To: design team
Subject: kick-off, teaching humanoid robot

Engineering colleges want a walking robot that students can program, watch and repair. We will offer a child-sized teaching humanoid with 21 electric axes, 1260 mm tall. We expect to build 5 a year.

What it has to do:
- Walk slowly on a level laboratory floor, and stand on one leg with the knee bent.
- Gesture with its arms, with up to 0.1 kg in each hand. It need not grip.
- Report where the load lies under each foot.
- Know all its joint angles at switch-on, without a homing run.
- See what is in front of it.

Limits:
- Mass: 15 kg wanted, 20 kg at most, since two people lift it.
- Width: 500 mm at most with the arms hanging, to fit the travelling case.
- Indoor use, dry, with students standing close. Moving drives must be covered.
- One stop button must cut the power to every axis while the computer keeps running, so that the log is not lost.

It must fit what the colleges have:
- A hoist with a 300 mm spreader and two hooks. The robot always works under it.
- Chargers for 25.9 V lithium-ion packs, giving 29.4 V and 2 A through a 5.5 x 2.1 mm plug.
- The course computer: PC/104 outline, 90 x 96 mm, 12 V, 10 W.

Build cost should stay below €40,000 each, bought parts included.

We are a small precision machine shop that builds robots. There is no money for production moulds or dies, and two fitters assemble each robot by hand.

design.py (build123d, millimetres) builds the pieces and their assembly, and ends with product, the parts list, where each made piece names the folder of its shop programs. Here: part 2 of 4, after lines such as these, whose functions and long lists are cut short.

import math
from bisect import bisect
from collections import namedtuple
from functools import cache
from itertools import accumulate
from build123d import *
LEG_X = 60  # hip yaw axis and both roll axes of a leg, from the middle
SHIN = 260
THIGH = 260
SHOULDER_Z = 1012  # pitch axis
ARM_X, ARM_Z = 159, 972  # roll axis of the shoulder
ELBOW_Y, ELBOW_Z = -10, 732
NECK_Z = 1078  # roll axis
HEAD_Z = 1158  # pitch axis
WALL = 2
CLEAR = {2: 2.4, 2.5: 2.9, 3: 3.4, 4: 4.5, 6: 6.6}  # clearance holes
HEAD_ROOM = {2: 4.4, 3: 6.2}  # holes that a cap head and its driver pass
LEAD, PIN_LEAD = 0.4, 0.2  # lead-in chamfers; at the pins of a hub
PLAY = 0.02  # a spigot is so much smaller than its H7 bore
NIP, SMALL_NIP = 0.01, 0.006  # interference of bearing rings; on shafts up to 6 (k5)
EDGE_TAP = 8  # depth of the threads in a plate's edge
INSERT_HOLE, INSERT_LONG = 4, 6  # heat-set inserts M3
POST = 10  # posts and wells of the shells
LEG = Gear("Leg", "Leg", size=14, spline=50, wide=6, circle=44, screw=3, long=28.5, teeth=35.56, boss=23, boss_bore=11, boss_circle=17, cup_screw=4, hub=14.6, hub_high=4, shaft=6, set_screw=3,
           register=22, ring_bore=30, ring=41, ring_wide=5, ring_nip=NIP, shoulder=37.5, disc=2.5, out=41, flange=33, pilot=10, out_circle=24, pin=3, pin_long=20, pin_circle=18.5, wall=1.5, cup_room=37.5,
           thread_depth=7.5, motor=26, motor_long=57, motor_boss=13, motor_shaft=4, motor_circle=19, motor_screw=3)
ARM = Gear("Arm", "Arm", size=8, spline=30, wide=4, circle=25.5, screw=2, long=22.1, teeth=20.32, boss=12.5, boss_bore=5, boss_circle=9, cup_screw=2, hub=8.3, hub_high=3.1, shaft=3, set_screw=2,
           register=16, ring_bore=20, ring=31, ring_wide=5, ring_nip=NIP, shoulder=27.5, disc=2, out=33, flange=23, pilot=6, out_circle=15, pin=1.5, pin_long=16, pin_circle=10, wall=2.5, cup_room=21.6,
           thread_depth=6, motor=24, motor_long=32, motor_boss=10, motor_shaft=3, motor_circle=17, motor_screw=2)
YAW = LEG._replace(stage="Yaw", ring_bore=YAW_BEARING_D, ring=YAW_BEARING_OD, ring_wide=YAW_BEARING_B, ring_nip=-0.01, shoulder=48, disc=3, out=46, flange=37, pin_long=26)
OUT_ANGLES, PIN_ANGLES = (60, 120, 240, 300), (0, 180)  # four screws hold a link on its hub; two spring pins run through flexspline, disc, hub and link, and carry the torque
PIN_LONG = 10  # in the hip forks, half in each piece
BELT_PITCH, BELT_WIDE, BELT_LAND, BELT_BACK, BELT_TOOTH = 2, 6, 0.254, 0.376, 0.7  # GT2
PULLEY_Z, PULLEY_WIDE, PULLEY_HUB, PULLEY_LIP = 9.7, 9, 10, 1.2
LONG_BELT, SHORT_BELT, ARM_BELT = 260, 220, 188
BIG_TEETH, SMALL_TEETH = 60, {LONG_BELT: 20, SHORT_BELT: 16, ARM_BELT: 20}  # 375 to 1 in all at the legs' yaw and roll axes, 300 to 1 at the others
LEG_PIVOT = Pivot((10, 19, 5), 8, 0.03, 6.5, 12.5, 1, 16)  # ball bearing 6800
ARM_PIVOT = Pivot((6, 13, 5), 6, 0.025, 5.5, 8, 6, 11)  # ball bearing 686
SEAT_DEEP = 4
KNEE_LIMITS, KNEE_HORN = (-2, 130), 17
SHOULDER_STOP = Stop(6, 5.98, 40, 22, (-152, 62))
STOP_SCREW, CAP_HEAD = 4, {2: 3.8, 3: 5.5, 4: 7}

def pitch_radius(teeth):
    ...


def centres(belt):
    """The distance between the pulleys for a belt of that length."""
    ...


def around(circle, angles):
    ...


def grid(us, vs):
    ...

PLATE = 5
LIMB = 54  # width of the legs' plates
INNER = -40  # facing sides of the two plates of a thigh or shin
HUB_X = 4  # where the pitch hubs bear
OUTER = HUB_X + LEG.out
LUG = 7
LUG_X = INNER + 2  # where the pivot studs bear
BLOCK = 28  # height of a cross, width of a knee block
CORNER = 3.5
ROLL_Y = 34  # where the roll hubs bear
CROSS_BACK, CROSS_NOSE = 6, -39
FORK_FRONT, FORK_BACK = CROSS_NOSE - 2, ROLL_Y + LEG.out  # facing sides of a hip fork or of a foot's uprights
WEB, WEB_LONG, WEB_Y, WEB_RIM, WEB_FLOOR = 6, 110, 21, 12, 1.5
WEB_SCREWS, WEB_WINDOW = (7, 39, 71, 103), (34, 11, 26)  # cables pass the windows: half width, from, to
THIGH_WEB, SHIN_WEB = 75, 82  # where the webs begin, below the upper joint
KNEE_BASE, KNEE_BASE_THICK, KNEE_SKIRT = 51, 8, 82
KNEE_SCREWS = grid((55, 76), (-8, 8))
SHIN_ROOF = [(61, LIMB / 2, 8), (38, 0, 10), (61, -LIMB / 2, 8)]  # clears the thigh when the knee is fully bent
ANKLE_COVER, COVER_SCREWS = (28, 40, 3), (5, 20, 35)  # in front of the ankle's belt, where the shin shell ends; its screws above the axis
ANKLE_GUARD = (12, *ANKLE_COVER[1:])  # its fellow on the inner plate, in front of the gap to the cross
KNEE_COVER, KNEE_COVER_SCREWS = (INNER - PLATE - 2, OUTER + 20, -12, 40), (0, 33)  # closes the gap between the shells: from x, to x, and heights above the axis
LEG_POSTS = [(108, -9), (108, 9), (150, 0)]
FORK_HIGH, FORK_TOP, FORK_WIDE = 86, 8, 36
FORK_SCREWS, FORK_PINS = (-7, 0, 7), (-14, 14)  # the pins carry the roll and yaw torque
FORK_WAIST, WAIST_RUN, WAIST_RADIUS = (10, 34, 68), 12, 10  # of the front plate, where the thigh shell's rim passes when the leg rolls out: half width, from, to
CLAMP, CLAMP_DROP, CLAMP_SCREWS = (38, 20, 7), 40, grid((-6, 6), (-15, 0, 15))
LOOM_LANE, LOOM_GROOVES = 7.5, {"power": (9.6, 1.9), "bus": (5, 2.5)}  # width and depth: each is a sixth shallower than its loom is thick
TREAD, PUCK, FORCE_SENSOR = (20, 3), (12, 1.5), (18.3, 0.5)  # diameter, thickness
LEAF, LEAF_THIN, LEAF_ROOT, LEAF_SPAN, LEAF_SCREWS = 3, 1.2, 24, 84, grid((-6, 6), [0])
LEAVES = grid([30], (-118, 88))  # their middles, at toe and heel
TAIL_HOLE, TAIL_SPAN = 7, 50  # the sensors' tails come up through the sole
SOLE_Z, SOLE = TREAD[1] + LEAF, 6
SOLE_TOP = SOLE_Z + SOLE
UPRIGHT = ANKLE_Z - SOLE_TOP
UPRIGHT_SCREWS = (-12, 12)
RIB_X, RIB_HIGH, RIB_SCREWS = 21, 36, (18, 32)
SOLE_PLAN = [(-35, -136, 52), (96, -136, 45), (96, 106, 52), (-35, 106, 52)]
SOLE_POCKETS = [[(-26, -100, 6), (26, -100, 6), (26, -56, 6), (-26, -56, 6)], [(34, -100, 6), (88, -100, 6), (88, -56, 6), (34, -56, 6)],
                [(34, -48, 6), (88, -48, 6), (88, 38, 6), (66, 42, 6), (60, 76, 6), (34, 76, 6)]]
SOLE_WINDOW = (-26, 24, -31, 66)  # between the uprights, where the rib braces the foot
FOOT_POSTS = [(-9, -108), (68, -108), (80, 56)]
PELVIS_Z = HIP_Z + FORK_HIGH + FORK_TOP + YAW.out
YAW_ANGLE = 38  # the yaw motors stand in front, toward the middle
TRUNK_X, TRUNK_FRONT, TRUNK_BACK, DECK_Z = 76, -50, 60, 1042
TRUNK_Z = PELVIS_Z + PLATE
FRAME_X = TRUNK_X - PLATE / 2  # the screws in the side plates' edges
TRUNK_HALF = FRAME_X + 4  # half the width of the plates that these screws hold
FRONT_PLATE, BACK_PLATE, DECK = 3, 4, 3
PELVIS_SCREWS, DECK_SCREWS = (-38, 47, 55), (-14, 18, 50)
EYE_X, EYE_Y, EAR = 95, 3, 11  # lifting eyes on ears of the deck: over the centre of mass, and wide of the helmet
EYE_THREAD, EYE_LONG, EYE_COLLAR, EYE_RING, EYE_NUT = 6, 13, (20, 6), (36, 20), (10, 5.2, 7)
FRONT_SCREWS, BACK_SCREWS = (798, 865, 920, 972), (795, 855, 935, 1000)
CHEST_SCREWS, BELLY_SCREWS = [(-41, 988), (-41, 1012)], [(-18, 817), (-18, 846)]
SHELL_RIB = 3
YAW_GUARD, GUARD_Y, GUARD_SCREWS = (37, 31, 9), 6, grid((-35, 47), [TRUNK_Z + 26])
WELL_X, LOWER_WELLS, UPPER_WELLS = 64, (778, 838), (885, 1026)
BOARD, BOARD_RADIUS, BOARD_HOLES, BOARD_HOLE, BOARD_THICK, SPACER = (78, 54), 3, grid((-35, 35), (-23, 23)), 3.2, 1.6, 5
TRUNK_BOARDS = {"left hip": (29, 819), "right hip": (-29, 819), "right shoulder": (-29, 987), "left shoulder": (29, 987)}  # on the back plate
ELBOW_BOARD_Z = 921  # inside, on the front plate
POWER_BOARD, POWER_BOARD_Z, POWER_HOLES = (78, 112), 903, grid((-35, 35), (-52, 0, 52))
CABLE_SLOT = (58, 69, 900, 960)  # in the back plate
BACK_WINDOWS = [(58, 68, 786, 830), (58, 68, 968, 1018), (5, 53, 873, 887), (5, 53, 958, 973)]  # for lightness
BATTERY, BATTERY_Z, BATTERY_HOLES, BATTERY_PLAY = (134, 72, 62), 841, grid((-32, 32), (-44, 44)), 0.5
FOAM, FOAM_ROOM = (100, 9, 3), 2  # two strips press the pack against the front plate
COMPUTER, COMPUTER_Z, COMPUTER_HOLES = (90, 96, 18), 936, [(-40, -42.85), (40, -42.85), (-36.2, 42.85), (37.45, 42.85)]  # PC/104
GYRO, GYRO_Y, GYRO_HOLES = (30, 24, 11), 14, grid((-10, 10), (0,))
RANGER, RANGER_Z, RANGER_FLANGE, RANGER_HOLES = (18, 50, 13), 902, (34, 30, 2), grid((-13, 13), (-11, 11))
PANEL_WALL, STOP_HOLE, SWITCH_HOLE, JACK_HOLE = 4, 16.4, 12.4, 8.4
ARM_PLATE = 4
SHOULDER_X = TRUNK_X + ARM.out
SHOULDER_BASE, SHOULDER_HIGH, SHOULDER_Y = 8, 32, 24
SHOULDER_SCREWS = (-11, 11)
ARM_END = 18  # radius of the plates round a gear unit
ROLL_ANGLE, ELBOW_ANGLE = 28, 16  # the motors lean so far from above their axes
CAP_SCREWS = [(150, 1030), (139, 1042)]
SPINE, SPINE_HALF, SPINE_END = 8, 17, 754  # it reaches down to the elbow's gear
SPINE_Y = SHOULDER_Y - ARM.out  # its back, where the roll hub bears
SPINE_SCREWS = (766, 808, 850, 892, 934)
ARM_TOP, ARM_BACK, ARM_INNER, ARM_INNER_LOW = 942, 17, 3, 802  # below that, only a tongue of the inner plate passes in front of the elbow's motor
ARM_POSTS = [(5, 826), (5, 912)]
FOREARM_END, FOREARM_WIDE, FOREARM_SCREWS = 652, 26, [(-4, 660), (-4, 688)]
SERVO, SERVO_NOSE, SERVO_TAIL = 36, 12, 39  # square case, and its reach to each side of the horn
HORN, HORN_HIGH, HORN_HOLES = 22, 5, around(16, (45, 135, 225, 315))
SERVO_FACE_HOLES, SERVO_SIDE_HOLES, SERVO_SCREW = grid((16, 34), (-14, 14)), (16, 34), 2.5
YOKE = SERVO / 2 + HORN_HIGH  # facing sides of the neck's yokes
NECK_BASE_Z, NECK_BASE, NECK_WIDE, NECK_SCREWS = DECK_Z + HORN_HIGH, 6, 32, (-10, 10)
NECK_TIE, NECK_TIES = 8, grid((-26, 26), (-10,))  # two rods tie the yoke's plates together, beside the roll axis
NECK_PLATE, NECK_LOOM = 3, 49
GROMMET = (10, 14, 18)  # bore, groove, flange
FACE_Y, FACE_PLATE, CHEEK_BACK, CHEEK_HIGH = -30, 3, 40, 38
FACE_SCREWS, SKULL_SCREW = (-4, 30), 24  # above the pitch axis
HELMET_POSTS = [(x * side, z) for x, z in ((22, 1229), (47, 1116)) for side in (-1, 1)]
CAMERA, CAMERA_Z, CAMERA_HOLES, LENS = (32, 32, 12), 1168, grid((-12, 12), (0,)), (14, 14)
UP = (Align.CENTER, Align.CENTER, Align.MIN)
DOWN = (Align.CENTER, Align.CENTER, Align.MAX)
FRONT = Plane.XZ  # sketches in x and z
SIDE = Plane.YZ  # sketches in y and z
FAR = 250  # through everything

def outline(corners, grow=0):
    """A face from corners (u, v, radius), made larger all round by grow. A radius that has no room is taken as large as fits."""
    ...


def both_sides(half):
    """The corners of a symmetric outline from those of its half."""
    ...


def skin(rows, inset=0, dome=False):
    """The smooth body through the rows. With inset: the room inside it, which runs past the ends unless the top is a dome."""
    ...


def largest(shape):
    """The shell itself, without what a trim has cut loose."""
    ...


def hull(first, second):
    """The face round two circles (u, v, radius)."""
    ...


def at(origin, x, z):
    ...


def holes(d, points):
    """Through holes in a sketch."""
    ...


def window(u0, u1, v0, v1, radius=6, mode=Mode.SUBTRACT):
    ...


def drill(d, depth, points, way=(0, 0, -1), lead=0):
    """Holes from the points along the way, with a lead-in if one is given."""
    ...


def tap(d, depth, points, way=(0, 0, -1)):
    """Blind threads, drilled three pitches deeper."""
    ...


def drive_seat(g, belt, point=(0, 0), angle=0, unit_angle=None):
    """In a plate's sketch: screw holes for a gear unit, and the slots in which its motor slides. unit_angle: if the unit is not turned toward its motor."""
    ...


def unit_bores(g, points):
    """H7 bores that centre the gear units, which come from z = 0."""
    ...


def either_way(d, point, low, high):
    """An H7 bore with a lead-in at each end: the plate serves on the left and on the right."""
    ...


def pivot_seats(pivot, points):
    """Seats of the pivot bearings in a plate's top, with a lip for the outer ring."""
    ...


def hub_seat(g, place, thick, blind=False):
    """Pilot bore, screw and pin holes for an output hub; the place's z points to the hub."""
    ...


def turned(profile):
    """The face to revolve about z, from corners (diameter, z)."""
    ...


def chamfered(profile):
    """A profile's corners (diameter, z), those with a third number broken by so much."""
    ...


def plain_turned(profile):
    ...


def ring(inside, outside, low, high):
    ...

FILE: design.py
def belt_point(belt, s, h):
    """The point s along the belt, counted from where it leaves the big pulley's +y side, and h outside the pitch line."""
    big, small, c = pitch_radius(BIG_TEETH), pitch_radius(SMALL_TEETH[belt]), centres(belt)
    a = math.asin((big - small) / c)
    run, wrap = c * math.cos(a), small * (math.pi - 2 * a)
    if s < run:
        return (big + h) * math.sin(a) + s * math.cos(a), (big + h) * math.cos(a) - s * math.sin(a)
    if s < run + wrap:
        t = math.pi / 2 - a - (s - run) / small
        return c + (small + h) * math.cos(t), (small + h) * math.sin(t)
    if s < 2 * run + wrap:
        s -= run + wrap
        return c + (small + h) * math.sin(a) - s * math.cos(a), -(small + h) * math.cos(a) - s * math.sin(a)
    t = a - math.pi / 2 - (s - 2 * run - wrap) / big
    return (big + h) * math.cos(t), (big + h) * math.sin(t)


def pulley_turns(belt):
    """The angles at which the big and the small pulley's grooves take the belt's teeth."""
    teeth = [belt_point(belt, s, 0) for s in range(0, belt, BELT_PITCH)]
    (x1, y1), (x2, y2) = min(teeth), max(teeth)
    return math.degrees(math.atan2(y1, x1)), math.degrees(math.atan2(y2, x2 - centres(belt)))


def make_belt(belt):
    flank = [(-0.64, 0), (-0.34, BELT_TOOTH), (0.34, BELT_TOOTH), (0.64, 0)]
    with BuildPart() as part:
        with BuildSketch(Plane.XY.offset(PULLEY_Z + PULLEY_WIDE / 2)):
            add(hull((0, 0, pitch_radius(BIG_TEETH) + BELT_BACK), (centres(belt), 0, pitch_radius(SMALL_TEETH[belt]) + BELT_BACK)))
            add(outline([(*belt_point(belt, (s + along) % belt, -BELT_LAND - deep), 0) for s in range(0, belt, BELT_PITCH) for along, deep in flank]), mode=Mode.SUBTRACT)
        extrude(amount=BELT_WIDE / 2, both=True)
    return part.part


def make_cap_screw(d, length):
    """ISO 4762."""
    head = CAP_HEAD[d]
    with BuildPart() as part:
        revolve(turned([(0, d), (head, d), (head, 0), (d, 0), (d, -length), (0, -length)]), Axis.Z)
        with BuildSketch(Plane.XY.offset(d)):
            RegularPolygon({2: 1.5, 3: 2.5, 4: 3}[d] / 2, 6, major_radius=False)
        extrude(amount=-0.55 * d, mode=Mode.SUBTRACT)
    return part.part


def make_button_screw(d, length):
    """ISO 7380."""
    head, high = {2.5: (4.7, 1.4), 3: (5.7, 1.65)}[d]
    with BuildPart() as part:
        revolve(turned([(0, high), (0.55 * head, high), (head, 0.3 * high), (head, 0), (d, 0), (d, -length), (0, -length)]), Axis.Z)
        with BuildSketch(Plane.XY.offset(high)):
            RegularPolygon({2.5: 1.5, 3: 2}[d] / 2, 6, major_radius=False)
        extrude(amount=-1, mode=Mode.SUBTRACT)
    return part.part


SINK = 6.8  # countersinks for ISO 10642 M3


def make_countersunk_screw(d, length):
    """ISO 10642."""
    with BuildPart() as part:
        revolve(turned([(0, 0), (2.24 * d, 0), (d, -0.62 * d), (d, -length), (0, -length)]), Axis.Z)
        with BuildSketch():
            RegularPolygon(1, 6, major_radius=False)
        extrude(amount=-1.2, mode=Mode.SUBTRACT)
    return part.part


def make_set_screw(d, length):
    """ISO 4026."""
    with BuildPart() as part:
        revolve(turned(chamfered([(0, 0), (d, 0), (d, -length, 0.12 * d), (0, -length)])), Axis.Z)
        with BuildSketch():
            RegularPolygon(d / 4, 6, major_radius=False)
        extrude(amount=-0.4 * length, mode=Mode.SUBTRACT)
    return part.part


def make_spring_pin(d, length):
    """ISO 8752, as it sits in its hole."""
    wall = 0.2 * d
    with BuildPart() as part:
        Cylinder(d / 2, length, align=DOWN)
        chamfer(part.edges().filter_by(GeomType.CIRCLE), wall, wall / 2)
        Hole(d / 2 - wall)
        with Locations((0, -d / 2)):
            Box(0.12 * d, d, length, align=DOWN, mode=Mode.SUBTRACT)
    return part.part


def make_stop_pin(stop):
    """ISO 8734; the chamfered end goes in first."""
    lead = 0.2 * stop.pin
    with BuildPart() as pin:
        with Locations((0, 0, lead)):
            Cylinder(stop.pin / 2, stop.long - lead, align=UP)
        fillet(pin.edges().sort_by(Axis.Z)[-1], 0.08 * stop.pin)
        Cone(stop.pin / 2 - lead * math.tan(math.radians(15)), stop.pin / 2, lead, align=UP)
    return pin.part


def make_eye_bolt():
    (collar, high), (outer, inner) = EYE_COLLAR, EYE_RING
    wire = (outer - inner) / 2
    with BuildPart() as part:
        Cylinder(EYE_THREAD / 2, EYE_LONG, align=DOWN)
        chamfer(part.faces().sort_by(Axis.Z)[0].edges(), 0.6)
        Cylinder(collar / 2, 0.45 * high, align=UP)
        with Locations((0, 0, 0.45 * high)):
            Cone(0.49 * collar, 0.28 * wire, 0.55 * high, align=UP)
        with Locations(Location((0, 0, outer / 2), (90, 0, 0))):
            Torus((outer - wire) / 2, wire / 2)
    return part.part


def make_eye_nut():
    """ISO 7040."""
    flats, hexagon, high = EYE_NUT
    with BuildPart() as part:
        with BuildSketch():
            RegularPolygon(flats / 2, 6, major_radius=False)
        extrude(amount=hexagon)
        with Locations((0, 0, hexagon)):
            Cone(0.47 * flats, 0.4 * flats, high - hexagon, align=UP)
        drill(EYE_THREAD, high, [(0, 0, high)])
    return part.part


def make_force_sensor():
    """Without its tail"""
    with BuildPart() as part:
        Cylinder(FORCE_SENSOR[0] / 2, FORCE_SENSOR[1], align=UP)
    return part.part


def make_insert():
    return ring(3, INSERT_HOLE, -INSERT_LONG, 0)


def make_grommet():
    bore, groove, flange = GROMMET
    return plain_turned(chamfered([(bore, -3, 0.5), (groove - 1, -3), (groove + 0.8, -0.6), (groove + 0.8, 0), (groove, 0), (groove, DECK), (flange, DECK), (flange, DECK + 3, 1.5), (bore, DECK + 3, 0.8)]))


def make_spacer():
    return ring(3.2, 6, 0, SPACER)


def servo_threads():
    """Start and direction of each tapped hole in a servo's case."""
    faces = [((x, y, z), (0, 0, way)) for x, y in SERVO_FACE_HOLES for z, way in ((0, -1), (-SERVO, 1))]
    return faces + [((x, -way * SERVO / 2, -SERVO / 2), (0, way, 0)) for x in SERVO_SIDE_HOLES for way in (-1, 1)]


def make_servo_case():
    journal = LEG_PIVOT.bearing
    with BuildPart() as part:
        with BuildSketch():
            add(outline([(-SERVO_NOSE, -SERVO / 2, 6), (SERVO_TAIL, -SERVO / 2, 2), (SERVO_TAIL, SERVO / 2, 2), (-SERVO_NOSE, SERVO / 2, 6)]))
        extrude(amount=-SERVO)
        with Locations((0, 0, -SERVO)):  # the idler journal
            Cylinder(LEG_PIVOT.collar / 2, HORN_HIGH - 1, align=DOWN)
            Cylinder((journal[0] - PLAY) / 2, HORN_HIGH - 0.5 + journal[2], align=DOWN)
        drill(8.1, 10, [(0, 0, 0)])
        for point, way in servo_threads():
            drill(SERVO_SCREW, 6, [point], way)
    return part.part


def make_servo_horn():
    with BuildPart() as part:
        revolve(turned([(0, HORN_HIGH + 1.5), (ARM.pilot - PLAY, HORN_HIGH + 1.5), (ARM.pilot - PLAY, HORN_HIGH), (HORN, HORN_HIGH), (HORN, 0.3), (8, 0.3), (8, -9.8), (0, -9.8)]), Axis.Z)
        drill(2, HORN_HIGH, [(*point, HORN_HIGH) for point in HORN_HOLES])
    return part.part


def boxed(size, screw, points, deep=6, radius=2):
    """A closed unit that stands on z = 0, with tapped holes in its base."""
    with BuildPart() as part:
        with BuildSketch():
            RectangleRounded(*size[:2], radius)
        extrude(amount=size[2])
        drill(screw, deep, [(*point, 0) for point in points], (0, 0, 1))
    return part.part


def make_battery():
    with BuildPart() as part:
        with BuildSketch():
            RectangleRounded(*BATTERY[:2], 9)
        extrude(amount=BATTERY[2])
        with Locations((0, 0, BATTERY[2])):
            Box(22, 12, 8, align=UP)  # keyed socket
    return part.part


def make_foam_strip():
    with BuildPart() as part:
        Box(*FOAM, align=DOWN)
    return part.part


def make_computer():
    """PC/104 outline, 90 x 96."""
    with BuildPart() as part:
        add(boxed((*COMPUTER[:2], 7), 3, COMPUTER_HOLES, 7))
        with Locations((0, 0, 7)):
            with GridLocations(5, 0, 9, 1):
                Box(2, 44, COMPUTER[2] - 7, align=UP)  # heat sink
            with Locations((0, 40), (0, -40)):
                Box(56, 8, 9, align=UP)  # keyed sockets
    return part.part


def make_gyro():
    return boxed(GYRO, 3, GYRO_HOLES)


def make_distance_sensor():
    with BuildPart() as part:
        add(boxed(RANGER_FLANGE, CLEAR[3], RANGER_HOLES, radius=4))
        with BuildSketch():
            RectangleRounded(*RANGER[:2], 2)
        extrude(amount=RANGER[2])
        with Locations((0, 0, RANGER[2])):
            with GridLocations(0, 34, 1, 2):  # emitter and receiver
                Cylinder(7, 4, align=UP)
                Cylinder(4.5, 4, align=UP, mode=Mode.SUBTRACT)
    return part.part


def make_camera():
    with BuildPart() as part:
        add(boxed(CAMERA, 3, CAMERA_HOLES))
        with Locations((0, 0, CAMERA[2])):
            Cylinder(LENS[0] / 2, LENS[1], align=UP)
    return part.part


# 16 mm stop button; the panel's front is z = 0
STOP_THREAD, STOP_LONG, STOP_COLLAR, STOP_HEAD, STOP_RISE, STOP_TRAVEL, STOP_DEEP, STOP_BLOCK = 16, 9.5, (20, 5), (30, 14), 27, 4, 28, (8.8, 17.8)


def make_stop_button_body():
    with BuildPart() as part:
        Cylinder(STOP_COLLAR[0] / 2, STOP_COLLAR[1], align=UP)
        fillet(part.edges().group_by(Axis.Z)[-1], 1.2)
        Cylinder(STOP_THREAD / 2, STOP_LONG, align=DOWN)
        drill(0.82 * STOP_THREAD + 0.3, STOP_TRAVEL + 1, [(0, 0, STOP_COLLAR[1])])  # the head's stem slides here
    return part.part


def make_stop_button_head():
    d, high = STOP_HEAD
    with BuildPart() as part:
        with Locations((0, 0, STOP_RISE)):
            Cylinder(d / 2, high, align=DOWN)
        fillet(part.edges().group_by(Axis.Z)[-1], high / 2)
        fillet(part.edges().group_by(Axis.Z)[0], 1.5)
        with Locations((0, 0, STOP_COLLAR[1] - 0.8)):
            Cylinder(0.41 * STOP_THREAD, STOP_RISE - STOP_COLLAR[1] - 2, align=UP)
        with BuildSketch(Plane.XY.offset(STOP_RISE)):  # arrows that show the way to turn
            for angle in (0, 120, 240):
                SlotArc(CenterArc((0, 0), 0.19 * d, angle, 60), 0.035 * d)
                with Locations(Location(around(0.38 * d, [angle])[0], angle + 30)):
                    RegularPolygon(0.07 * d, 3)
        extrude(amount=-0.7, mode=Mode.SUBTRACT)
    return part.part


def make_stop_button_nut():
    with BuildPart() as part:
        with BuildSketch(Plane.XY.offset(-WALL)):
            Circle(STOP_COLLAR[0] / 2)
            holes(2, around(STOP_COLLAR[0], range(0, 360, 30)))
            holes(STOP_THREAD, [(0, 0)])
        extrude(amount=-4)
    return part.part


def make_stop_button_contacts():
    wide, long = STOP_BLOCK
    with BuildPart() as part:
        with BuildSketch(Plane.XY.offset(-STOP_LONG)):  # coupling on the body's end
            RectangleRounded(STOP_COLLAR[0], STOP_COLLAR[0], 2)
        extrude(amount=-6)
        with Locations((0, 0, -STOP_DEEP)):
            with GridLocations(wide, 0, 2, 1):
                Box(wide - 0.3, long, STOP_DEEP - STOP_LONG - 6, align=UP)
            with GridLocations(wide, long - 1.6 * 2.8, 2, 2):
                Box(2.8, 0.5, 6, align=DOWN)  # solder tabs
    return part.part


def make_main_switch():
    """12 mm key switch; the panel's front is z = 0."""
    with BuildPart() as part:
        revolve(turned([(0, 4), (14, 4), (16, 2), (16, 0), (12, 0), (12, -9.5), (11, -9.5), (11, -22), (0, -22)]), Axis.Z)
        with Locations((0, 0, 4)):
            Box(1.6, 7, 6, mode=Mode.SUBTRACT)  # keyway
        with Locations((0, 0, -22)):
            with GridLocations(6, 0, 2, 1):
                Box(0.5, 2.8, 5, align=DOWN)
    return part.part


def make_charging_socket():
    """5.5 x 2.1 panel socket with an M8 thread."""
    return plain_turned([(5.7, 2), (10, 2), (10, 0), (8, 0), (8, -8), (6.5, -8), (6.5, -13), (0, -13), (0, 0), (2, 0), (2, -7), (5.7, -7)])


def make_panel_nut(d, flats):
    with BuildPart() as part:
        with BuildSketch(Plane.XY.offset(-PANEL_WALL)):
            RegularPolygon(flats / 2, 6, major_radius=False)
            holes(d, [(0, 0)])
        extrude(amount=-3)
    return part.part


def bare_board(size=BOARD, points=BOARD_HOLES):
    """Without its parts."""
    with BuildPart() as part:
        with BuildSketch():
            RectangleRounded(*size, BOARD_RADIUS)
            holes(BOARD_HOLE, points)
        extrude(amount=BOARD_THICK)
    return part.part


def make_leg_driver_board():
    return bare_board()


def make_arm_driver_board():
    return bare_board()


def make_power_board():
    return bare_board(POWER_BOARD, POWER_HOLES)


# ---------------------------------------------------------------- legs. Side plates: x down from the upper joint, z toward the outside
HALF = LIMB / 2


def web_holes(start):
    return grid([start + u for u in WEB_SCREWS], (-WEB_Y, WEB_Y))


def cover_threads(joint, heights, sides=(-1, 1)):
    """In a plate's edges, above its lower joint; in both if it is turned round for the other leg."""
    for side in sides:
        tap(3, EDGE_TAP - 1, [(joint - z, side * HALF, PLATE / 2) for z in heights], (0, -side, 0))


def knee_horn():
    """The corners of the knee's stop: its end lies along the front slope of the shin's roof, with the knee at its limit."""
    peak, eave = [Vector(u, v).rotate(Axis.Z, KNEE_LIMITS[0]) for u, v, _ in SHIN_ROOF[1:]]
    on_slope = lambda v: THIGH + peak.X + (v - peak.Y) * (eave.X - peak.X) / (eave.Y - peak.Y)
    return [(on_slope(v), v, 2) for v in (-HALF, KNEE_HORN - HALF)]


def make_thigh_outer_plate():
    """y to the back; on the right leg its other face is outside."""
    with BuildPart() as part:
        with BuildSketch():
            add(outline([(-HALF, -HALF, HALF), *knee_horn(), (THIGH + HALF, KNEE_HORN - HALF, 6), (THIGH + HALF, HALF, HALF), (-HALF, HALF, HALF)]))
            drive_seat(LEG, LONG_BELT)
            drive_seat(LEG, LONG_BELT, (THIGH, 0), 180)
            holes(CLEAR[3], web_holes(THIGH_WEB) + LEG_POSTS)
            window(31, 70, -17, 17)
            window(117, 141, -14, 14)
            window(THIGH - 73, THIGH - 31, -16, 16)
        extrude(amount=PLATE)
        for u in (0, THIGH):
            either_way(LEG.register, (u, 0), 0, PLATE)
        cover_threads(THIGH, KNEE_COVER_SCREWS, sides=[-1])
    return part.part


def make_thigh_inner_plate():
    with BuildPart() as part:
        with BuildSketch():
            add(outline([(-18, -15, 16), (THIGH_WEB - 15, -HALF, 80), (THIGH + 33, -HALF, HALF), (THIGH + 33, HALF, HALF), (THIGH_WEB - 15, HALF, 80), (-18, 15, 16)]))
            holes(CLEAR[3], web_holes(THIGH_WEB))
            add(hull((26, 0, 9), (72, 0, 15)), mode=Mode.SUBTRACT)
            window(98, THIGH - 98, -15, 15)
            window(THIGH - 87, THIGH - 18, -16, 16)
        extrude(amount=PLATE)
        pivot_seats(LEG_PIVOT, [(0, 0), (THIGH, 0)])
        cover_threads(THIGH, KNEE_COVER_SCREWS)
    return part.part


def make_shin_outer_plate():
    with BuildPart() as part:
        with BuildSketch():
            add(outline([*SHIN_ROOF, (SHIN + HALF, -HALF, HALF), (SHIN + HALF, HALF, HALF)]))
            drive_seat(LEG, LONG_BELT, (SHIN, 0), 180)
            holes(CLEAR[3], web_holes(SHIN_WEB) + KNEE_SCREWS + LEG_POSTS)
            window(84, 100, -14, 14)
            window(117, 141, -14, 14)
            window(SHIN - 66, SHIN - 31, -17, 17)
        extrude(amount=PLATE)
        unit_bores(LEG, [(SHIN, 0)])
        cover_threads(SHIN, COVER_SCREWS)
    return part.part


def ankle_plate(wide, high, thick):
    """x outward from its row of screws, y up from its middle."""
    with BuildPart() as part:
        with BuildSketch():
            window(-PLATE, wide - PLATE, -high / 2, high / 2, 3, Mode.ADD)
            holes(CLEAR[3], grid([0], [z - high / 2 for z in COVER_SCREWS]))
        extrude(amount=thick)
    return part.part


def make_ankle_cover():
    return ankle_plate(*ANKLE_COVER)


def make_ankle_guard():
    return ankle_plate(*ANKLE_GUARD)


KNEE_COVER_HOLES = grid((INNER - PLATE / 2, OUTER + PLATE / 2), KNEE_COVER_SCREWS)


def make_knee_cover():
    """x outward from the leg's roll axis, y up from the knee."""
    with BuildPart() as part:
        with BuildSketch():
            window(*KNEE_COVER, 4, Mode.ADD)
            holes(CLEAR[3], KNEE_COVER_HOLES)
        extrude(amount=WALL / 2, both=True)
    return part.part


def make_shin_inner_plate():
    with BuildPart() as part:
        with BuildSketch():
            add(outline([*SHIN_ROOF, (SHIN + 18, -HALF, 20), (SHIN + 18, HALF, 20)]))
            holes(CLEAR[3], web_holes(SHIN_WEB) + KNEE_SCREWS)
            window(92, SHIN - 98, -15, 15)
            window(SHIN - 87, SHIN - 18, -16, 16)
        extrude(amount=PLATE)
        pivot_seats(LEG_PIVOT, [(SHIN, 0)])
        cover_threads(SHIN, COVER_SCREWS)
    return part.part


WEB_HALF = (OUTER - INNER) / 2
WEB_POCKET = [(u * (WEB_HALF - WEB_RIM), v, 5) for u, v in ((-1, 5), (1, 5), (1, WEB_LONG - 5), (-1, WEB_LONG - 5))]


def make_leg_web():
    """x across the leg, y down from its upper edge, z toward the shell."""
    half, near, far = WEB_WINDOW
    with BuildPart() as part:
        with BuildSketch():
            window(-WEB_HALF, WEB_HALF, 0, WEB_LONG, 0, Mode.ADD)
            holes(3, [(u, WEB_LONG / 2 + v) for u, v in BOARD_HOLES])
            window(-half, half, near, far, 4)
            window(-half, half, WEB_LONG - far, WEB_LONG - near, 4)
        extrude(amount=WEB)
        with BuildSketch(Plane.XY.offset(WEB)):
            add(outline(WEB_POCKET))
        extrude(amount=WEB_FLOOR - WEB, mode=Mode.SUBTRACT)
        for side in (-1, 1):
            tap(3, EDGE_TAP, [(side * WEB_HALF, v, WEB / 2) for v in WEB_SCREWS], (-side, 0, 0))
    return part.part


def pitch_hub_seats():
    """In a cross or knee block: the hub's seat, and opposite it the stud's bore with the holes that the driver passes."""
    hub_seat(LEG, at((HUB_X, 0, 0), (0, 0, 1), (1, 0, 0)), LUG)
    drill(LEG_PIVOT.tail, LUG, [(LUG_X, 0, 0)], (1, 0, 0), LEAD)
    drill(HEAD_ROOM[3], LUG, [(LUG_X, v, u) for u, v in around(LEG.out_circle, OUT_ANGLES)], (1, 0, 0))


def make_cross():
    """Joins the pitch and the roll hub of a hip or an ankle; its origin is where the axes meet."""
    spine, back, front = HUB_X - LUG, ROLL_Y - CROSS_BACK, CROSS_NOSE + LUG
    with BuildPart() as part:
        with BuildSketch():
            add(outline([(LUG_X, -17, 5), (-17, CROSS_NOSE, 5), (7, CROSS_NOSE, 1), (7, front, 5), (HUB_X, -25, 5), (HUB_X, back, CORNER), (17, back, 1), (17, ROLL_Y, 1),
                         (-20, ROLL_Y, 5), (LUG_X, 17, 5)]))
            add(outline([(LUG_X + LUG, -17, CORNER), (-17, front, CORNER), (spine, front, CORNER), (spine, back, CORNER), (-19, back, CORNER), (LUG_X + LUG, 17, CORNER)]), mode=Mode.SUBTRACT)
        extrude(amount=BLOCK / 2, both=True)
        pitch_hub_seats()
        hub_seat(LEG, at((0, ROLL_Y, 0), (0, 0, 1), (0, 1, 0)), CROSS_BACK, blind=True)
        drill(LEG_PIVOT.tail, LUG, [(0, CROSS_NOSE, 0)], (0, 1, 0), LEAD)
        drill(HEAD_ROOM[3], LUG, [(v, CROSS_NOSE, u) for u, v in around(LEG.out_circle, OUT_ANGLES) if v < 0], (0, 1, 0))
    return part.part


def make_knee_block():
    """The top of the shin; its origin is on the knee's axis."""
    top, base, under, spine, skirt = BLOCK / 2, -KNEE_BASE, -KNEE_BASE - KNEE_BASE_THICK, HUB_X - LUG, -KNEE_SKIRT
    with BuildPart() as part:
        with BuildSketch(FRONT):
            add(outline([(LUG_X, top, 1), (LUG_X + LUG, top, 1), (LUG_X + LUG, base, 6), (spine, base, 6), (spine, top, 1), (HUB_X, top, 1), (HUB_X, base, 12), (OUTER, base, 1),
                         (OUTER, skirt, 1), (OUTER - LUG, skirt, 1), (OUTER - LUG, under, 6), (INNER + LUG, under, 6), (INNER + LUG, skirt, 1), (INNER, skirt, 1),
                         (INNER, base, 5), (LUG_X, base + 8, 5)]))
        extrude(amount=BLOCK / 2, both=True)
        pitch_hub_seats()
        for x, way in ((INNER, 1), (OUTER, -1)):
            tap(3, EDGE_TAP, [(x, v, -u) for u, v in KNEE_SCREWS[:2]], (way, 0, 0))
            drill(3, LUG, [(x, v, -u) for u, v in KNEE_SCREWS[2:]], (way, 0, 0))
    return part.part


# Uprights of hip forks and feet: x from the roll axis toward the motor, z toward the back
FORK_END = FORK_HIGH + FORK_TOP


def fork_holes(across=FORK_SCREWS):
    return grid([FORK_END - FORK_TOP / 2], across)


def make_hip_back_plate():
    with BuildPart() as part:
        with BuildSketch():
            add(outline([(-HALF, -HALF, HALF), (20, -HALF, 60), (FORK_END, -FORK_WIDE / 2, 2), (FORK_END, FORK_WIDE / 2, 2), (20, HALF, 60), (-HALF, HALF, HALF)]))
            drive_seat(LEG, SHORT_BELT)
            holes(CLEAR[3], fork_holes())
            window(32, 56, -11, 11)
        extrude(amount=PLATE)
        drill(LEG.pin, PLATE, [(*point, PLATE) for point in fork_holes(FORK_PINS)], lead=LEAD)
        unit_bores(LEG, [(0, 0)])
    return part.part


def make_hip_front_plate():
    half, (waist, low, high) = CLAMP[0] / 2, FORK_WAIST
    edge = [(-CLAMP_DROP - CLAMP[1] / 2, half, 3), (low - WAIST_RUN, half, WAIST_RADIUS), (low, waist, WAIST_RADIUS),
            (high, waist, WAIST_RADIUS), (high + WAIST_RUN, half, WAIST_RADIUS), (FORK_END, half, 3)]
    with BuildPart() as part:
        with BuildSketch():
            add(outline(edge + [(u, -v, radius) for u, v, radius in edge[::-1]]))
            holes(CLEAR[3], fork_holes())
            holes(3, [(u - CLAMP_DROP, v) for u, v in CLAMP_SCREWS])
        extrude(amount=PLATE)
        drill(LEG.pin, PLATE, [(*point, 0) for point in fork_holes(FORK_PINS)], (0, 0, 1), LEAD)
        pivot_seats(LEG_PIVOT, [(0, 0)])
    return part.part


def make_loom_clamp():
    """Two grooves squeeze the leg's looms against the hip's front plate."""
    with BuildPart() as part:
        with BuildSketch():
            RectangleRounded(CLAMP[1], CLAMP[0], 2)
            holes(CLEAR[3], CLAMP_SCREWS)
        extrude(amount=CLAMP[2])
        for side, (wide, deep) in zip((1, -1), LOOM_GROOVES.values()):
            with Locations((0, side * LOOM_LANE)):
                Box(CLAMP[1], wide, deep, align=UP, mode=Mode.SUBTRACT)
    return part.part


def make_hip_bridge():
    """The top of a hip fork; its origin is on the yaw axis, where the hub bears."""
    with BuildPart() as part:
        with BuildSketch():
            window(-FORK_WIDE / 2, FORK_WIDE / 2, FORK_FRONT, FORK_BACK, 0, Mode.ADD)
        extrude(amount=-FORK_TOP)
        hub_seat(YAW, Rot(0, 0, 90), FORK_TOP)
        for y, way in ((FORK_FRONT, 1), (FORK_BACK, -1)):
            tap(3, EDGE_TAP, [(x, y, -FORK_TOP / 2) for x in FORK_SCREWS], (0, way, 0))
            drill(LEG.pin, PIN_LONG / 2 + 1, [(x, y, -FORK_TOP / 2) for x in FORK_PINS], (0, way, 0), LEAD)
    return part.part


def rib_holes():
    return grid([UPRIGHT - z for z in RIB_SCREWS], (-RIB_X, RIB_X))


def upright_threads():
    tap(3, EDGE_TAP, [(UPRIGHT, v, PLATE / 2) for v in UPRIGHT_SCREWS], (-1, 0, 0))


def make_foot_back_plate():
    with BuildPart() as part:
        with BuildSketch():
            add(outline([(-HALF, -HALF, HALF), (UPRIGHT, -HALF, 0), (UPRIGHT, HALF, 0), (-HALF, HALF, HALF)]))
            drive_seat(LEG, SHORT_BELT)
            holes(CLEAR[3], rib_holes())
            window(32, 56, -17, 17)
        extrude(amount=PLATE)
        unit_bores(LEG, [(0, 0)])
        upright_threads()
    return part.part


def make_foot_front_plate():
    with BuildPart() as part:
        with BuildSketch():
            add(outline([(-20, -18, 18), (40, -HALF, 60), (UPRIGHT, -HALF, 0), (UPRIGHT, HALF, 0), (40, HALF, 60), (-20, 18, 18)]))
            holes(CLEAR[3], rib_holes())
            window(40, UPRIGHT - 15, -13, 13)
        extrude(amount=PLATE)
        pivot_seats(LEG_PIVOT, [(0, 0)])
        upright_threads()
    return part.part


def make_foot_rib():
    """x toward the heel from the ankle, y up from the sole."""
    with BuildPart() as part:
        with BuildSketch():
            window(FORK_FRONT, FORK_BACK, RIB_SCREWS[0] - 6, RIB_HIGH + 2, 0, Mode.ADD)
            window(FORK_FRONT + 14, FORK_BACK - 14, RIB_SCREWS[0], RIB_SCREWS[1], 6)
        extrude(amount=PLATE / 2, both=True)
        for x, way in ((FORK_FRONT, 1), (FORK_BACK, -1)):
            tap(3, EDGE_TAP, [(x, z, 0) for z in RIB_SCREWS], (way, 0, 0))
    return part.part


SOLE_SCREWS = grid(UPRIGHT_SCREWS, (FORK_FRONT - PLATE / 2, FORK_BACK + PLATE / 2))


@cache
def make_sole_left():
    """Its origin lies under the ankle, on the floor."""
    with BuildPart() as part:
        with BuildSketch(Plane.XY.offset(SOLE_Z)):
            add(outline(SOLE_PLAN))
            window(*SOLE_WINDOW)
            with Locations(*LEAVES):
                holes(3, LEAF_SCREWS)
        extrude(amount=SOLE)
        with BuildSketch(Plane.XY.offset(SOLE_TOP)):
            for corners in SOLE_POCKETS:
                add(outline(corners))
        extrude(amount=WEB_FLOOR - SOLE, mode=Mode.SUBTRACT)
        drill(CLEAR[3], SOLE, [(*point, SOLE_Z) for point in SOLE_SCREWS + FOOT_POSTS], (0, 0, 1), (SINK - CLEAR[3]) / 2)
        for (u, v), end in grid(LEAVES, (-1, 1)):
            either_way(TAIL_HOLE, (u + end * TAIL_SPAN / 2, v), SOLE_Z, SOLE_TOP)
    return part.part


def mirrored(shape):
    with BuildPart() as part:
        add(mirror(shape, Plane.YZ, mode=Mode.PRIVATE))
    return part.part


def make_sole_right():
    return mirrored(make_sole_left())

def make_sensor_leaf():
    """Its root is screwed under the sole, and its two thin ends spring."""
    with BuildPart() as part:
        with BuildSketch():
            SlotCenterToCenter(LEAF_SPAN, TREAD[0])
        extrude(amount=LEAF_THIN)
        Box(LEAF_ROOT, TREAD[0], LEAF, align=UP)
        drill(CLEAR[3], LEAF, [(*point, 0) for point in LEAF_SCREWS], (0, 0, 1), (SINK - CLEAR[3]) / 2)
    return part.part


def rubber_disc(d, thick):
    with BuildPart() as part:
        Cylinder(d / 2, thick, align=UP)
    return part.part


def make_sole_pad():
    return rubber_disc(*TREAD)


def make_sensor_puck():
    return rubber_disc(*PUCK)


# ---------------------------------------------------------------- trunk
def make_pelvis_plate():
    with BuildPart() as part:
        with BuildSketch():
            add(outline(both_sides([(0, -72, 0), (30, -72, 14), (LEG_X + HALF, -40, 14), (LEG_X + HALF + 5, 36, 20), (TRUNK_X + 3, TRUNK_BACK, 4), (0, TRUNK_BACK, 0)])))
            for side in (-1, 1):
                drive_seat(YAW, SHORT_BELT, (side * LEG_X, 0), -90 - side * YAW_ANGLE, unit_angle=90)
                holes(CLEAR[3], grid([side * FRAME_X], PELVIS_SCREWS))
                window(*sorted((side * 5, side * 28)), 32, 52)
            holes(CLEAR[3], [(u, GYRO_Y + v) for u, v in GYRO_HOLES])
            window(-22, 22, -34, -6)
        extrude(amount=PLATE)
        unit_bores(YAW, [(-LEG_X, 0), (LEG_X, 0)])
    return part.part


def shoulder_stops():
    """The two screws whose heads the shoulder's stop pin meets, in the robot's y and z."""
    r, (forward, backward) = SHOULDER_STOP.radius, SHOULDER_STOP.limits
    apart = 2 * math.degrees(math.asin((SHOULDER_STOP.pin + CAP_HEAD[STOP_SCREW]) / 4 / r))
    return shifted(around(2 * r, (forward - apart - 90, backward + apart - 90)), 0, SHOULDER_Z)


def make_trunk_side():
    """x is the robot's y, y its z."""
    with BuildPart() as part:
        with BuildSketch():
            add(outline([(TRUNK_FRONT, TRUNK_Z, 0), (-30, TRUNK_Z, 0), (-30, TRUNK_Z + 31, 6), (42, TRUNK_Z + 31, 6), (42, TRUNK_Z, 0), (TRUNK_BACK, TRUNK_Z, 0),
                         (TRUNK_BACK, DECK_Z, 0), (-24, DECK_Z, 0), (TRUNK_FRONT, 1020, 8)]))
            drive_seat(ARM, ARM_BELT, (0, SHOULDER_Z), -90)
            holes(3, CHEST_SCREWS + BELLY_SCREWS + GUARD_SCREWS)
            holes(STOP_SCREW, shoulder_stops())
            window(TRUNK_FRONT + 12, TRUNK_BACK - 12, 869, 940)
            window(27, TRUNK_BACK - 12, 949, 1028)
            window(TRUNK_FRONT + 12, -18, 949, 978)
        extrude(amount=-PLATE)
        either_way(ARM.register, (0, SHOULDER_Z), -PLATE, 0)
        tap(3, EDGE_TAP, [(y, TRUNK_Z, -PLATE / 2) for y in PELVIS_SCREWS], (0, 1, 0))
        tap(3, EDGE_TAP, [(y, DECK_Z, -PLATE / 2) for y in DECK_SCREWS], (0, -1, 0))
        tap(3, EDGE_TAP, [(TRUNK_FRONT, z, -PLATE / 2) for z in FRONT_SCREWS], (1, 0, 0))
        tap(3, EDGE_TAP, [(TRUNK_BACK, z, -PLATE / 2) for z in BACK_SCREWS], (-1, 0, 0))
    return part.part


def make_yaw_guard():
    """Closes the notch in a trunk side; x fore and aft from its middle, y up from the pelvis plate, z outward. It is open below, over the gear unit's screws."""
    half, high, deep = YAW_GUARD
    with BuildPart() as part:
        with BuildSketch():
            window(-half - 9, half + 9, 1, high, 3, Mode.ADD)
            holes(CLEAR[3], [(y - GUARD_Y, z - TRUNK_Z) for y, z in GUARD_SCREWS])
        extrude(amount=SHELL_RIB)
        with BuildSketch():
            window(-half, half, 1, high, 3, Mode.ADD)
        extrude(amount=deep)
        with BuildSketch():
            window(WALL - half, half - WALL, -5, high - WALL, 1, Mode.ADD)
        extrude(amount=deep - WALL, mode=Mode.SUBTRACT)
    return part.part


def shifted(points, u, v):
    return [(u + a, v + b) for a, b in points]


def make_trunk_front_plate():
    """Its edges step back where the ribs of the belly and chest shells pass."""
    low, top, belly_low, belly_high, chest_low = TRUNK_Z + 15, 1008, BELLY_SCREWS[0][1] - 9, BELLY_SCREWS[1][1] + 9, CHEST_SCREWS[0][1] - 9
    with BuildPart() as part:
        with BuildSketch():
            add(outline(both_sides([(0, low, 0), (TRUNK_HALF, low, 3), (TRUNK_HALF, belly_low - 3, 1), (TRUNK_X, belly_low, 4), (TRUNK_X, belly_high, 4), (TRUNK_HALF, belly_high + 3, 1),
                                    (TRUNK_HALF, chest_low - 3, 1), (TRUNK_X, chest_low, 4), (TRUNK_X, top, 3), (0, top, 0)])))
            holes(CLEAR[3], grid((-FRAME_X, FRAME_X), FRONT_SCREWS) + shifted(BATTERY_HOLES, 0, BATTERY_Z))
            holes(3, shifted(BOARD_HOLES, 0, ELBOW_BOARD_Z) + shifted(RANGER_HOLES, 0, RANGER_Z))
            window(-50, 50, 814, 864)
            for side in (-1, 1):
                window(*sorted((side * 6, side * 62)), 958, 998)
                window(*sorted((side * 44, side * 62)), 876, 948)
        extrude(amount=FRONT_PLATE)
    return part.part


def trunk_board_holes(x, z, points=BOARD_HOLES):
    return [(x + v, z + u) for u, v in points]


def make_trunk_back_plate():
    with BuildPart() as part:
        with BuildSketch():
            window(-TRUNK_HALF, TRUNK_HALF, PELVIS_Z, DECK_Z, 3, Mode.ADD)
            holes(CLEAR[3], grid((-FRAME_X, FRAME_X), BACK_SCREWS) + shifted(COMPUTER_HOLES, 0, COMPUTER_Z))
            holes(3, grid((-WELL_X, WELL_X), LOWER_WELLS + UPPER_WELLS) + [hole for x, z in TRUNK_BOARDS.values() for hole in trunk_board_holes(x, z)])
            holes(3, trunk_board_holes(0, POWER_BOARD_Z, POWER_HOLES))
            for side in (-1, 1):
                for near, far, low, high in [CABLE_SLOT, *BACK_WINDOWS]:
                    window(*sorted((side * near, side * far)), low, high, 4)
            for x, z in [*TRUNK_BOARDS.values(), *grid((-29, 29), [POWER_BOARD_Z])]:
                low = z - 29 if z < COMPUTER_Z - 50 else z - 3 if z < COMPUTER_Z else z - 1
                window(x - 24, x + 24, low, z + 29)
        extrude(amount=BACK_PLATE)
    return part.part


def make_battery_case():
    """Holds the pack against the front plate, which is z = 0."""
    (wide, high, deep), room = BATTERY, 2 * BATTERY_PLAY
    with BuildPart() as part:
        with BuildSketch():
            RectangleRounded(wide + room + 2 * WALL, high + room + 2 * WALL, 11)
        extrude(amount=deep + FOAM_ROOM + WALL)
        with BuildSketch():
            with Locations(*[(u, 0) for u, _ in BATTERY_HOLES[::2]]):
                SlotCenterToCenter(2 * BATTERY_HOLES[1][1], POST, rotation=90)
        extrude(amount=POST)
        with BuildSketch():
            RectangleRounded(wide + room, high + room, 9)
        extrude(amount=deep + FOAM_ROOM, mode=Mode.SUBTRACT)
        with BuildSketch():
            RectangleRounded(wide - 24, high - 24, 9)
        extrude(amount=FAR, mode=Mode.SUBTRACT)
        drill(INSERT_HOLE, POST, [(*point, 0) for point in BATTERY_HOLES], (0, 0, 1))
    return part.part


def make_deck():
    """Closes the trunk; the neck's yaw servo hangs under it, its tail to the back, and its two ears take the lifting eyes."""
    ear = [(TRUNK_HALF, EYE_Y - EAR - 7, 6), (EYE_X + EAR, EYE_Y - EAR + 1, EAR), (EYE_X + EAR, EYE_Y + EAR - 1, EAR), (TRUNK_HALF, EYE_Y + EAR + 7, 6)]
    with BuildPart() as part:
        with BuildSketch():
            add(outline(both_sides([(0, -24, 0), (TRUNK_HALF, -24, 3), *ear, (TRUNK_HALF, TRUNK_BACK, 3), (0, TRUNK_BACK, 0)])))
            holes(CLEAR[EYE_THREAD], grid((-EYE_X, EYE_X), [EYE_Y]))
            holes(HORN + 2, [(0, 0)])
            holes(CLEAR[3], grid((-FRAME_X, FRAME_X), DECK_SCREWS))
            holes(CLEAR[SERVO_SCREW], [(v, u) for u, v in SERVO_FACE_HOLES])
            holes(GROMMET[1], [(0, NECK_LOOM)])
            for side in (-1, 1):
                window(*sorted((side * 32, side * 62)), 14, 50)
        extrude(amount=DECK)
    return part.part


# ---------------------------------------------------------------- arms
def make_shoulder_base():
    """On the pitch hub: x up, y fore and aft, z = 0 where the hub bears."""
    half, lobe = SHOULDER_HIGH / 2, SHOULDER_STOP.radius + SHOULDER_STOP.pin + 1
    with BuildPart() as part:
        with BuildSketch():
            add(outline([(half, -SHOULDER_Y, 0), (half, SHOULDER_Y, 0), (-half, SHOULDER_Y, 0), (-half, 12, 6), (-lobe, 5, 6), (-lobe, -5, 6), (-half, -12, 6), (-half, -SHOULDER_Y, 0)]))
        extrude(amount=-SHOULDER_BASE)
        drill(SHOULDER_STOP.hole, SHOULDER_BASE, [(-SHOULDER_STOP.radius, 0, 0)], lead=LEAD)
        hub_seat(ARM, Location(), SHOULDER_BASE)
        for side in (-1, 1):
            tap(3, EDGE_TAP, [(u, side * SHOULDER_Y, -SHOULDER_BASE / 2) for u in SHOULDER_SCREWS], (0, -side, 0))
    return part.part


# Shoulder cheeks: x and y are the robot's x and z; z = 0 faces the gear unit
SHOULDER_HOLES = [(SHOULDER_X + SHOULDER_BASE / 2, SHOULDER_Z + u) for u in SHOULDER_SCREWS]
SHOULDER_ROOT = [(SHOULDER_X + 9, SHOULDER_Z + SHOULDER_HIGH / 2, 4), (SHOULDER_X, SHOULDER_Z + SHOULDER_HIGH / 2, 2), (SHOULDER_X, SHOULDER_Z - SHOULDER_HIGH / 2, 2)]


def roll_end(r):
    return [(ARM_X - 0.45 * r, ARM_Z - r, r), (ARM_X + r, ARM_Z - r, r), (ARM_X + r, ARM_Z + 0.45 * r, r)]


def make_shoulder_back_plate():
    with BuildPart() as part:
        with BuildSketch():
            add(outline([*SHOULDER_ROOT, (SHOULDER_X + 12, SHOULDER_Z - 18, 6), *roll_end(ARM_END), (156, 1034, 10), (142, 1049, 6), (126, 1046, 8)]))
            drive_seat(ARM, ARM_BELT, (ARM_X, ARM_Z), 90 + ROLL_ANGLE)
            holes(CLEAR[3], SHOULDER_HOLES)
            holes(3, CAP_SCREWS)
        extrude(amount=-ARM_PLATE)
        either_way(ARM.register, (ARM_X, ARM_Z), -ARM_PLATE, 0)
    return part.part


@cache
def make_shoulder_front_plate_left():
    with BuildPart() as part:
        with BuildSketch():
            add(outline([*SHOULDER_ROOT[1:], (SHOULDER_X + 12, SHOULDER_Z - 18, 6), *roll_end(ARM_END - 3), (SHOULDER_X + 22, SHOULDER_Z + SHOULDER_HIGH / 2, 10)]))
            holes(CLEAR[3], SHOULDER_HOLES)
        extrude(amount=PLATE)
        drill(ARM_PIVOT.bearing[1] - NIP, SEAT_DEEP, [(ARM_X, ARM_Z, 0)], (0, 0, 1), LEAD)
        drill(ARM_PIVOT.lip, PLATE, [(ARM_X, ARM_Z, 0)], (0, 0, 1))
    return part.part


def make_shoulder_front_plate_right():
    return mirrored(make_shoulder_front_plate_left())


def make_arm_spine():
    """The front of the upper arm: x down from the roll axis, z = 0 where the hub bears."""
    long = ARM_Z - SPINE_END
    with BuildPart() as part:
        with BuildSketch():
            add(outline([(-14, -12, 12), (24, -SPINE_HALF, 20), (long, -SPINE_HALF, 0), (long, SPINE_HALF, 0), (24, SPINE_HALF, 20), (-14, 12, 12)]))
        extrude(amount=-SPINE)
        with BuildSketch():
            for start in [ARM_Z - z for z in SPINE_SCREWS[1:]]:
                window(start + 4, start + 38, 2.5 - SPINE_HALF, SPINE_HALF - 2.5, 4, Mode.ADD)
        extrude(amount=WEB_FLOOR - SPINE, mode=Mode.SUBTRACT)
        hub_seat(ARM, Location(), SPINE)
        for side in (-1, 1):
            tap(3, EDGE_TAP, [(ARM_Z - z, side * SPINE_HALF, -SPINE / 2) for z in SPINE_SCREWS], (0, -side, 0))
    return part.part


# Side plates of the arm: x and y are the robot's y and z
ARM_HOLES = grid([SPINE_Y - SPINE / 2], SPINE_SCREWS)
ARM_FRONT = SPINE_Y - SPINE - 1


def make_arm_outer_plate():
    with BuildPart() as part:
        with BuildSketch():
            add(outline([(ARM_FRONT, ARM_TOP, 3), (ARM_FRONT, ELBOW_Z + 36, 30), (ELBOW_Y - ARM_END, ELBOW_Z + 8, ARM_END), (ELBOW_Y - ARM_END, ELBOW_Z - ARM_END, ARM_END),
                         (ELBOW_Y + ARM_END - 3, ELBOW_Z - ARM_END, ARM_END), (ARM_BACK + 2, ELBOW_Z + 45, 40), (ARM_BACK - 4, ARM_TOP, 8)]))
            drive_seat(ARM, ARM_BELT, (ELBOW_Y, ELBOW_Z), 90 - ELBOW_ANGLE)
            holes(CLEAR[3], ARM_HOLES + ARM_POSTS)
            window(-5, 9, 838, 900)
        extrude(amount=ARM_PLATE)
        either_way(ARM.register, (ELBOW_Y, ELBOW_Z), 0, ARM_PLATE)
    return part.part


def make_arm_inner_plate():
    with BuildPart() as part:
        with BuildSketch():
            add(outline([(ARM_FRONT, SPINE_END + 6, 3), (SPINE_Y, SPINE_END + 6, 3), (SPINE_Y, ARM_INNER_LOW, 12), (ARM_BACK - 2, ARM_INNER_LOW, 3), (ARM_BACK - 2, ARM_TOP, 3), (ARM_FRONT, ARM_TOP, 3)]))
            holes(CLEAR[3], ARM_HOLES)
            holes(8, ARM_POSTS)  # the driver passes here
            window(-5, 9, 838, 900)
        extrude(amount=ARM_INNER)
    return part.part


def make_forearm_bar():
    """x and y are the robot's y and z."""
    with BuildPart() as part:
        with BuildSketch():
            add(hull((ELBOW_Y, ELBOW_Z, FOREARM_WIDE / 2), (*FOREARM_SCREWS[0], FOREARM_SCREWS[0][1] - FOREARM_END)))
            holes(3, FOREARM_SCREWS)
        extrude(amount=PLATE)
        hub_seat(ARM, Pos(ELBOW_Y, ELBOW_Z, PLATE) * Rot(0, 0, 90), PLATE)
        either_way(ARM.pilot, (ELBOW_Y, ELBOW_Z), 0, PLATE)
    return part.part


# ---------------------------------------------------------------- neck and head
def horn_seat(thick):
    drill(ARM.pilot, thick, [(0, 0, thick)], lead=LEAD)
    drill(CLEAR[2], thick, [(*point, thick) for point in HORN_HOLES])


def make_neck_base():
    """Its top lies on the yaw servo's horn."""
    with BuildPart() as part:
        Box(NECK_WIDE, 2 * YOKE, NECK_BASE, align=UP)
        horn_seat(NECK_BASE)
        for side in (-1, 1):
            tap(3, EDGE_TAP, [(x, side * YOKE, NECK_BASE / 2) for x in NECK_SCREWS], (0, -side, 0))
    return part.part


def neck_upright():
    """Its origin is on the roll axis, y up; z = PLATE faces the servo."""
    low, half, (x, y) = NECK_BASE_Z - NECK_Z, NECK_WIDE / 2, NECK_TIES[1]
    with BuildPart() as part:
        with BuildSketch():
            add(outline(both_sides([(0, low, 0), (half, low, 1), (half, y - 12, 8), (x + 4, y - 5, 4), (x + 4, y + 4, 4), (half, y + 6, 6), (half - 5, half, half - 4), (0, half, 0)])))
            holes(CLEAR[3], grid(NECK_SCREWS, [low + NECK_BASE / 2]) + NECK_TIES)
        extrude(amount=PLATE)
    return part.part


def make_neck_front_plate():
    with BuildPart() as part:
        add(neck_upright())
        pivot_seats(LEG_PIVOT, [(0, 0)])
    return part.part


def make_neck_back_plate():
    with BuildPart() as part:
        add(neck_upright())
        horn_seat(PLATE)
    return part.part


def tie_profile():
    return chamfered([(0, 2 * YOKE), (NECK_TIE, 2 * YOKE, 0.3), (NECK_TIE, 0, 0.3), (0, 0)])


def make_neck_tie():
    with BuildPart() as part:
        revolve(turned(tie_profile()), Axis.Z)
        tap(3, EDGE_TAP, [(0, 0, 0)], (0, 0, 1))
        tap(3, EDGE_TAP, [(0, 0, 2 * YOKE)])
    return part.part


NECK_PLATE_HOLES = grid([0], [NECK_Z + u for u in SERVO_SIDE_HOLES]) + [(v, HEAD_Z - u) for u, v in SERVO_FACE_HOLES[2:]]


def make_neck_plate():
    """Ties the roll servo to the pitch servo, and reaches down to meet a neck tie; x and y are the robot's y and z."""
    with BuildPart() as part:
        with BuildSketch():
            window(-SERVO / 2, SERVO / 2, NECK_Z - SERVO_NOSE - 3, HEAD_Z - 29, 3, Mode.ADD)
            holes(CLEAR[SERVO_SCREW], NECK_PLATE_HOLES)
        extrude(amount=NECK_PLATE)
    return part.part


def cheek(way):
    """A side of the head's yoke, its origin on the pitch axis, y up; z = PLATE faces the servo. way: where x points, to the back (1) or the front."""
    with BuildPart() as part:
        with BuildSketch():
            add(outline([(way * u, v, r) for u, v, r in [(FACE_Y, -10, 0), (0, -16, 16), (18, -10, 16), (CHEEK_BACK, SKULL_SCREW - 8, 0), (CHEEK_BACK, CHEEK_HIGH, 0), (FACE_Y, CHEEK_HIGH, 0)]]))
            window(*sorted((way * -16, way * 26)), 17, 31)
        extrude(amount=PLATE)
        tap(3, EDGE_TAP, [(way * FACE_Y, v, PLATE / 2) for v in FACE_SCREWS], (way, 0, 0))
        tap(3, EDGE_TAP, [(way * CHEEK_BACK, SKULL_SCREW, PLATE / 2)], (-way, 0, 0))
    return part.part


def make_head_horn_cheek():
    with BuildPart() as part:
        add(cheek(-1))
        horn_seat(PLATE)
    return part.part


def make_head_pivot_cheek():
    with BuildPart() as part:
        add(cheek(1))
        pivot_seats(LEG_PIVOT, [(0, 0)])
    return part.part


CHEEK_X = YOKE + PLATE / 2
FACE_HOLES = grid((-CHEEK_X, CHEEK_X), [HEAD_Z + v for v in FACE_SCREWS])


def make_face_plate():
    """Carries the camera and the helmet; x and y are the head's x and z."""
    with BuildPart() as part:
        with BuildSketch():
            add(outline(both_sides([(0, 1235, 0), (29, 1235, 6), (36, 1160, 30), (53, 1122, 8), (53, 1110, 5), (40, 1110, 5), (24, 1143, 10), (0, 1143, 0)])))
            holes(CLEAR[3], FACE_HOLES + HELMET_POSTS + shifted(CAMERA_HOLES, 0, CAMERA_Z))
            window(-17, 17, 1192, 1221)
        extrude(amount=FACE_PLATE)
    return part.part


# ---------------------------------------------------------------- shells, in the robot's own coordinates (the helmet in the head's)
def trim(plane, corners, mode=Mode.INTERSECT, start=-FAR, end=FAR):
    """Keeps what lies inside the outline, seen square to the plane, or takes it away."""
    extrude(plane.offset(start).location * outline(corners), amount=end - start, dir=plane.z_dir, mode=mode)


def inside(rows, shapes, dome=False):
    """Adds ribs or posts that end in the middle of the shell's wall."""
    core = skin(rows, WALL / 2, dome)
    add([largest(shape & core) for shape in shapes])


def rods(points, way, long=FAR):
    return [Solid.make_cylinder(POST / 2, long, Plane(point, z_dir=way)) for point in points]


def insert_holes(points, way):
    drill(INSERT_HOLE, INSERT_LONG + 3, points, way)


def posts(rows, points, way, dome=False):
    """Posts from the frame to the wall, with holes for inserts; their screws come from inside."""
    inside(rows, rods(points, way), dome)
    insert_holes(points, way)


WELL_FLOOR = 2.5


def wells(rows, points, way, dome=False):
    """Tubes from the wall down to the frame, with a screw at the bottom of each."""
    inside(rows, rods(points, way), dome)
    well_holes(points, way)


def well_holes(points, way):
    drill(CLEAR[3], WELL_FLOOR, points, way)
    drill(HEAD_ROOM[3] + 0.4, 80, [Vector(point) + Vector(way) * WELL_FLOOR for point in points], way)


def side_ribs(rows, screws):
    """Two ribs that reach back along the trunk's sides."""
    (y, low), (_, high) = screws
    corners = [(-FAR, low - 8, 0), (y + 7, low - 8, 5), (y + 7, high + 7, 5), (-FAR, high + 7, 0)]
    inside(rows, [Solid.extrude(SIDE.offset(side * TRUNK_X).location * outline(corners), (side * SHELL_RIB, 0, 0)) for side in (-1, 1)])
    for side in (-1, 1):
        drill(CLEAR[3], SHELL_RIB, [(side * TRUNK_X, y, z) for y, z in screws], (side, 0, 0))


HELMET_INSERTS = [(x, FACE_Y - FACE_PLATE, z) for x, z in HELMET_POSTS]
SKULL_WELLS = [(side * CHEEK_X, CHEEK_BACK, HEAD_Z + SKULL_SCREW) for side in (-1, 1)]
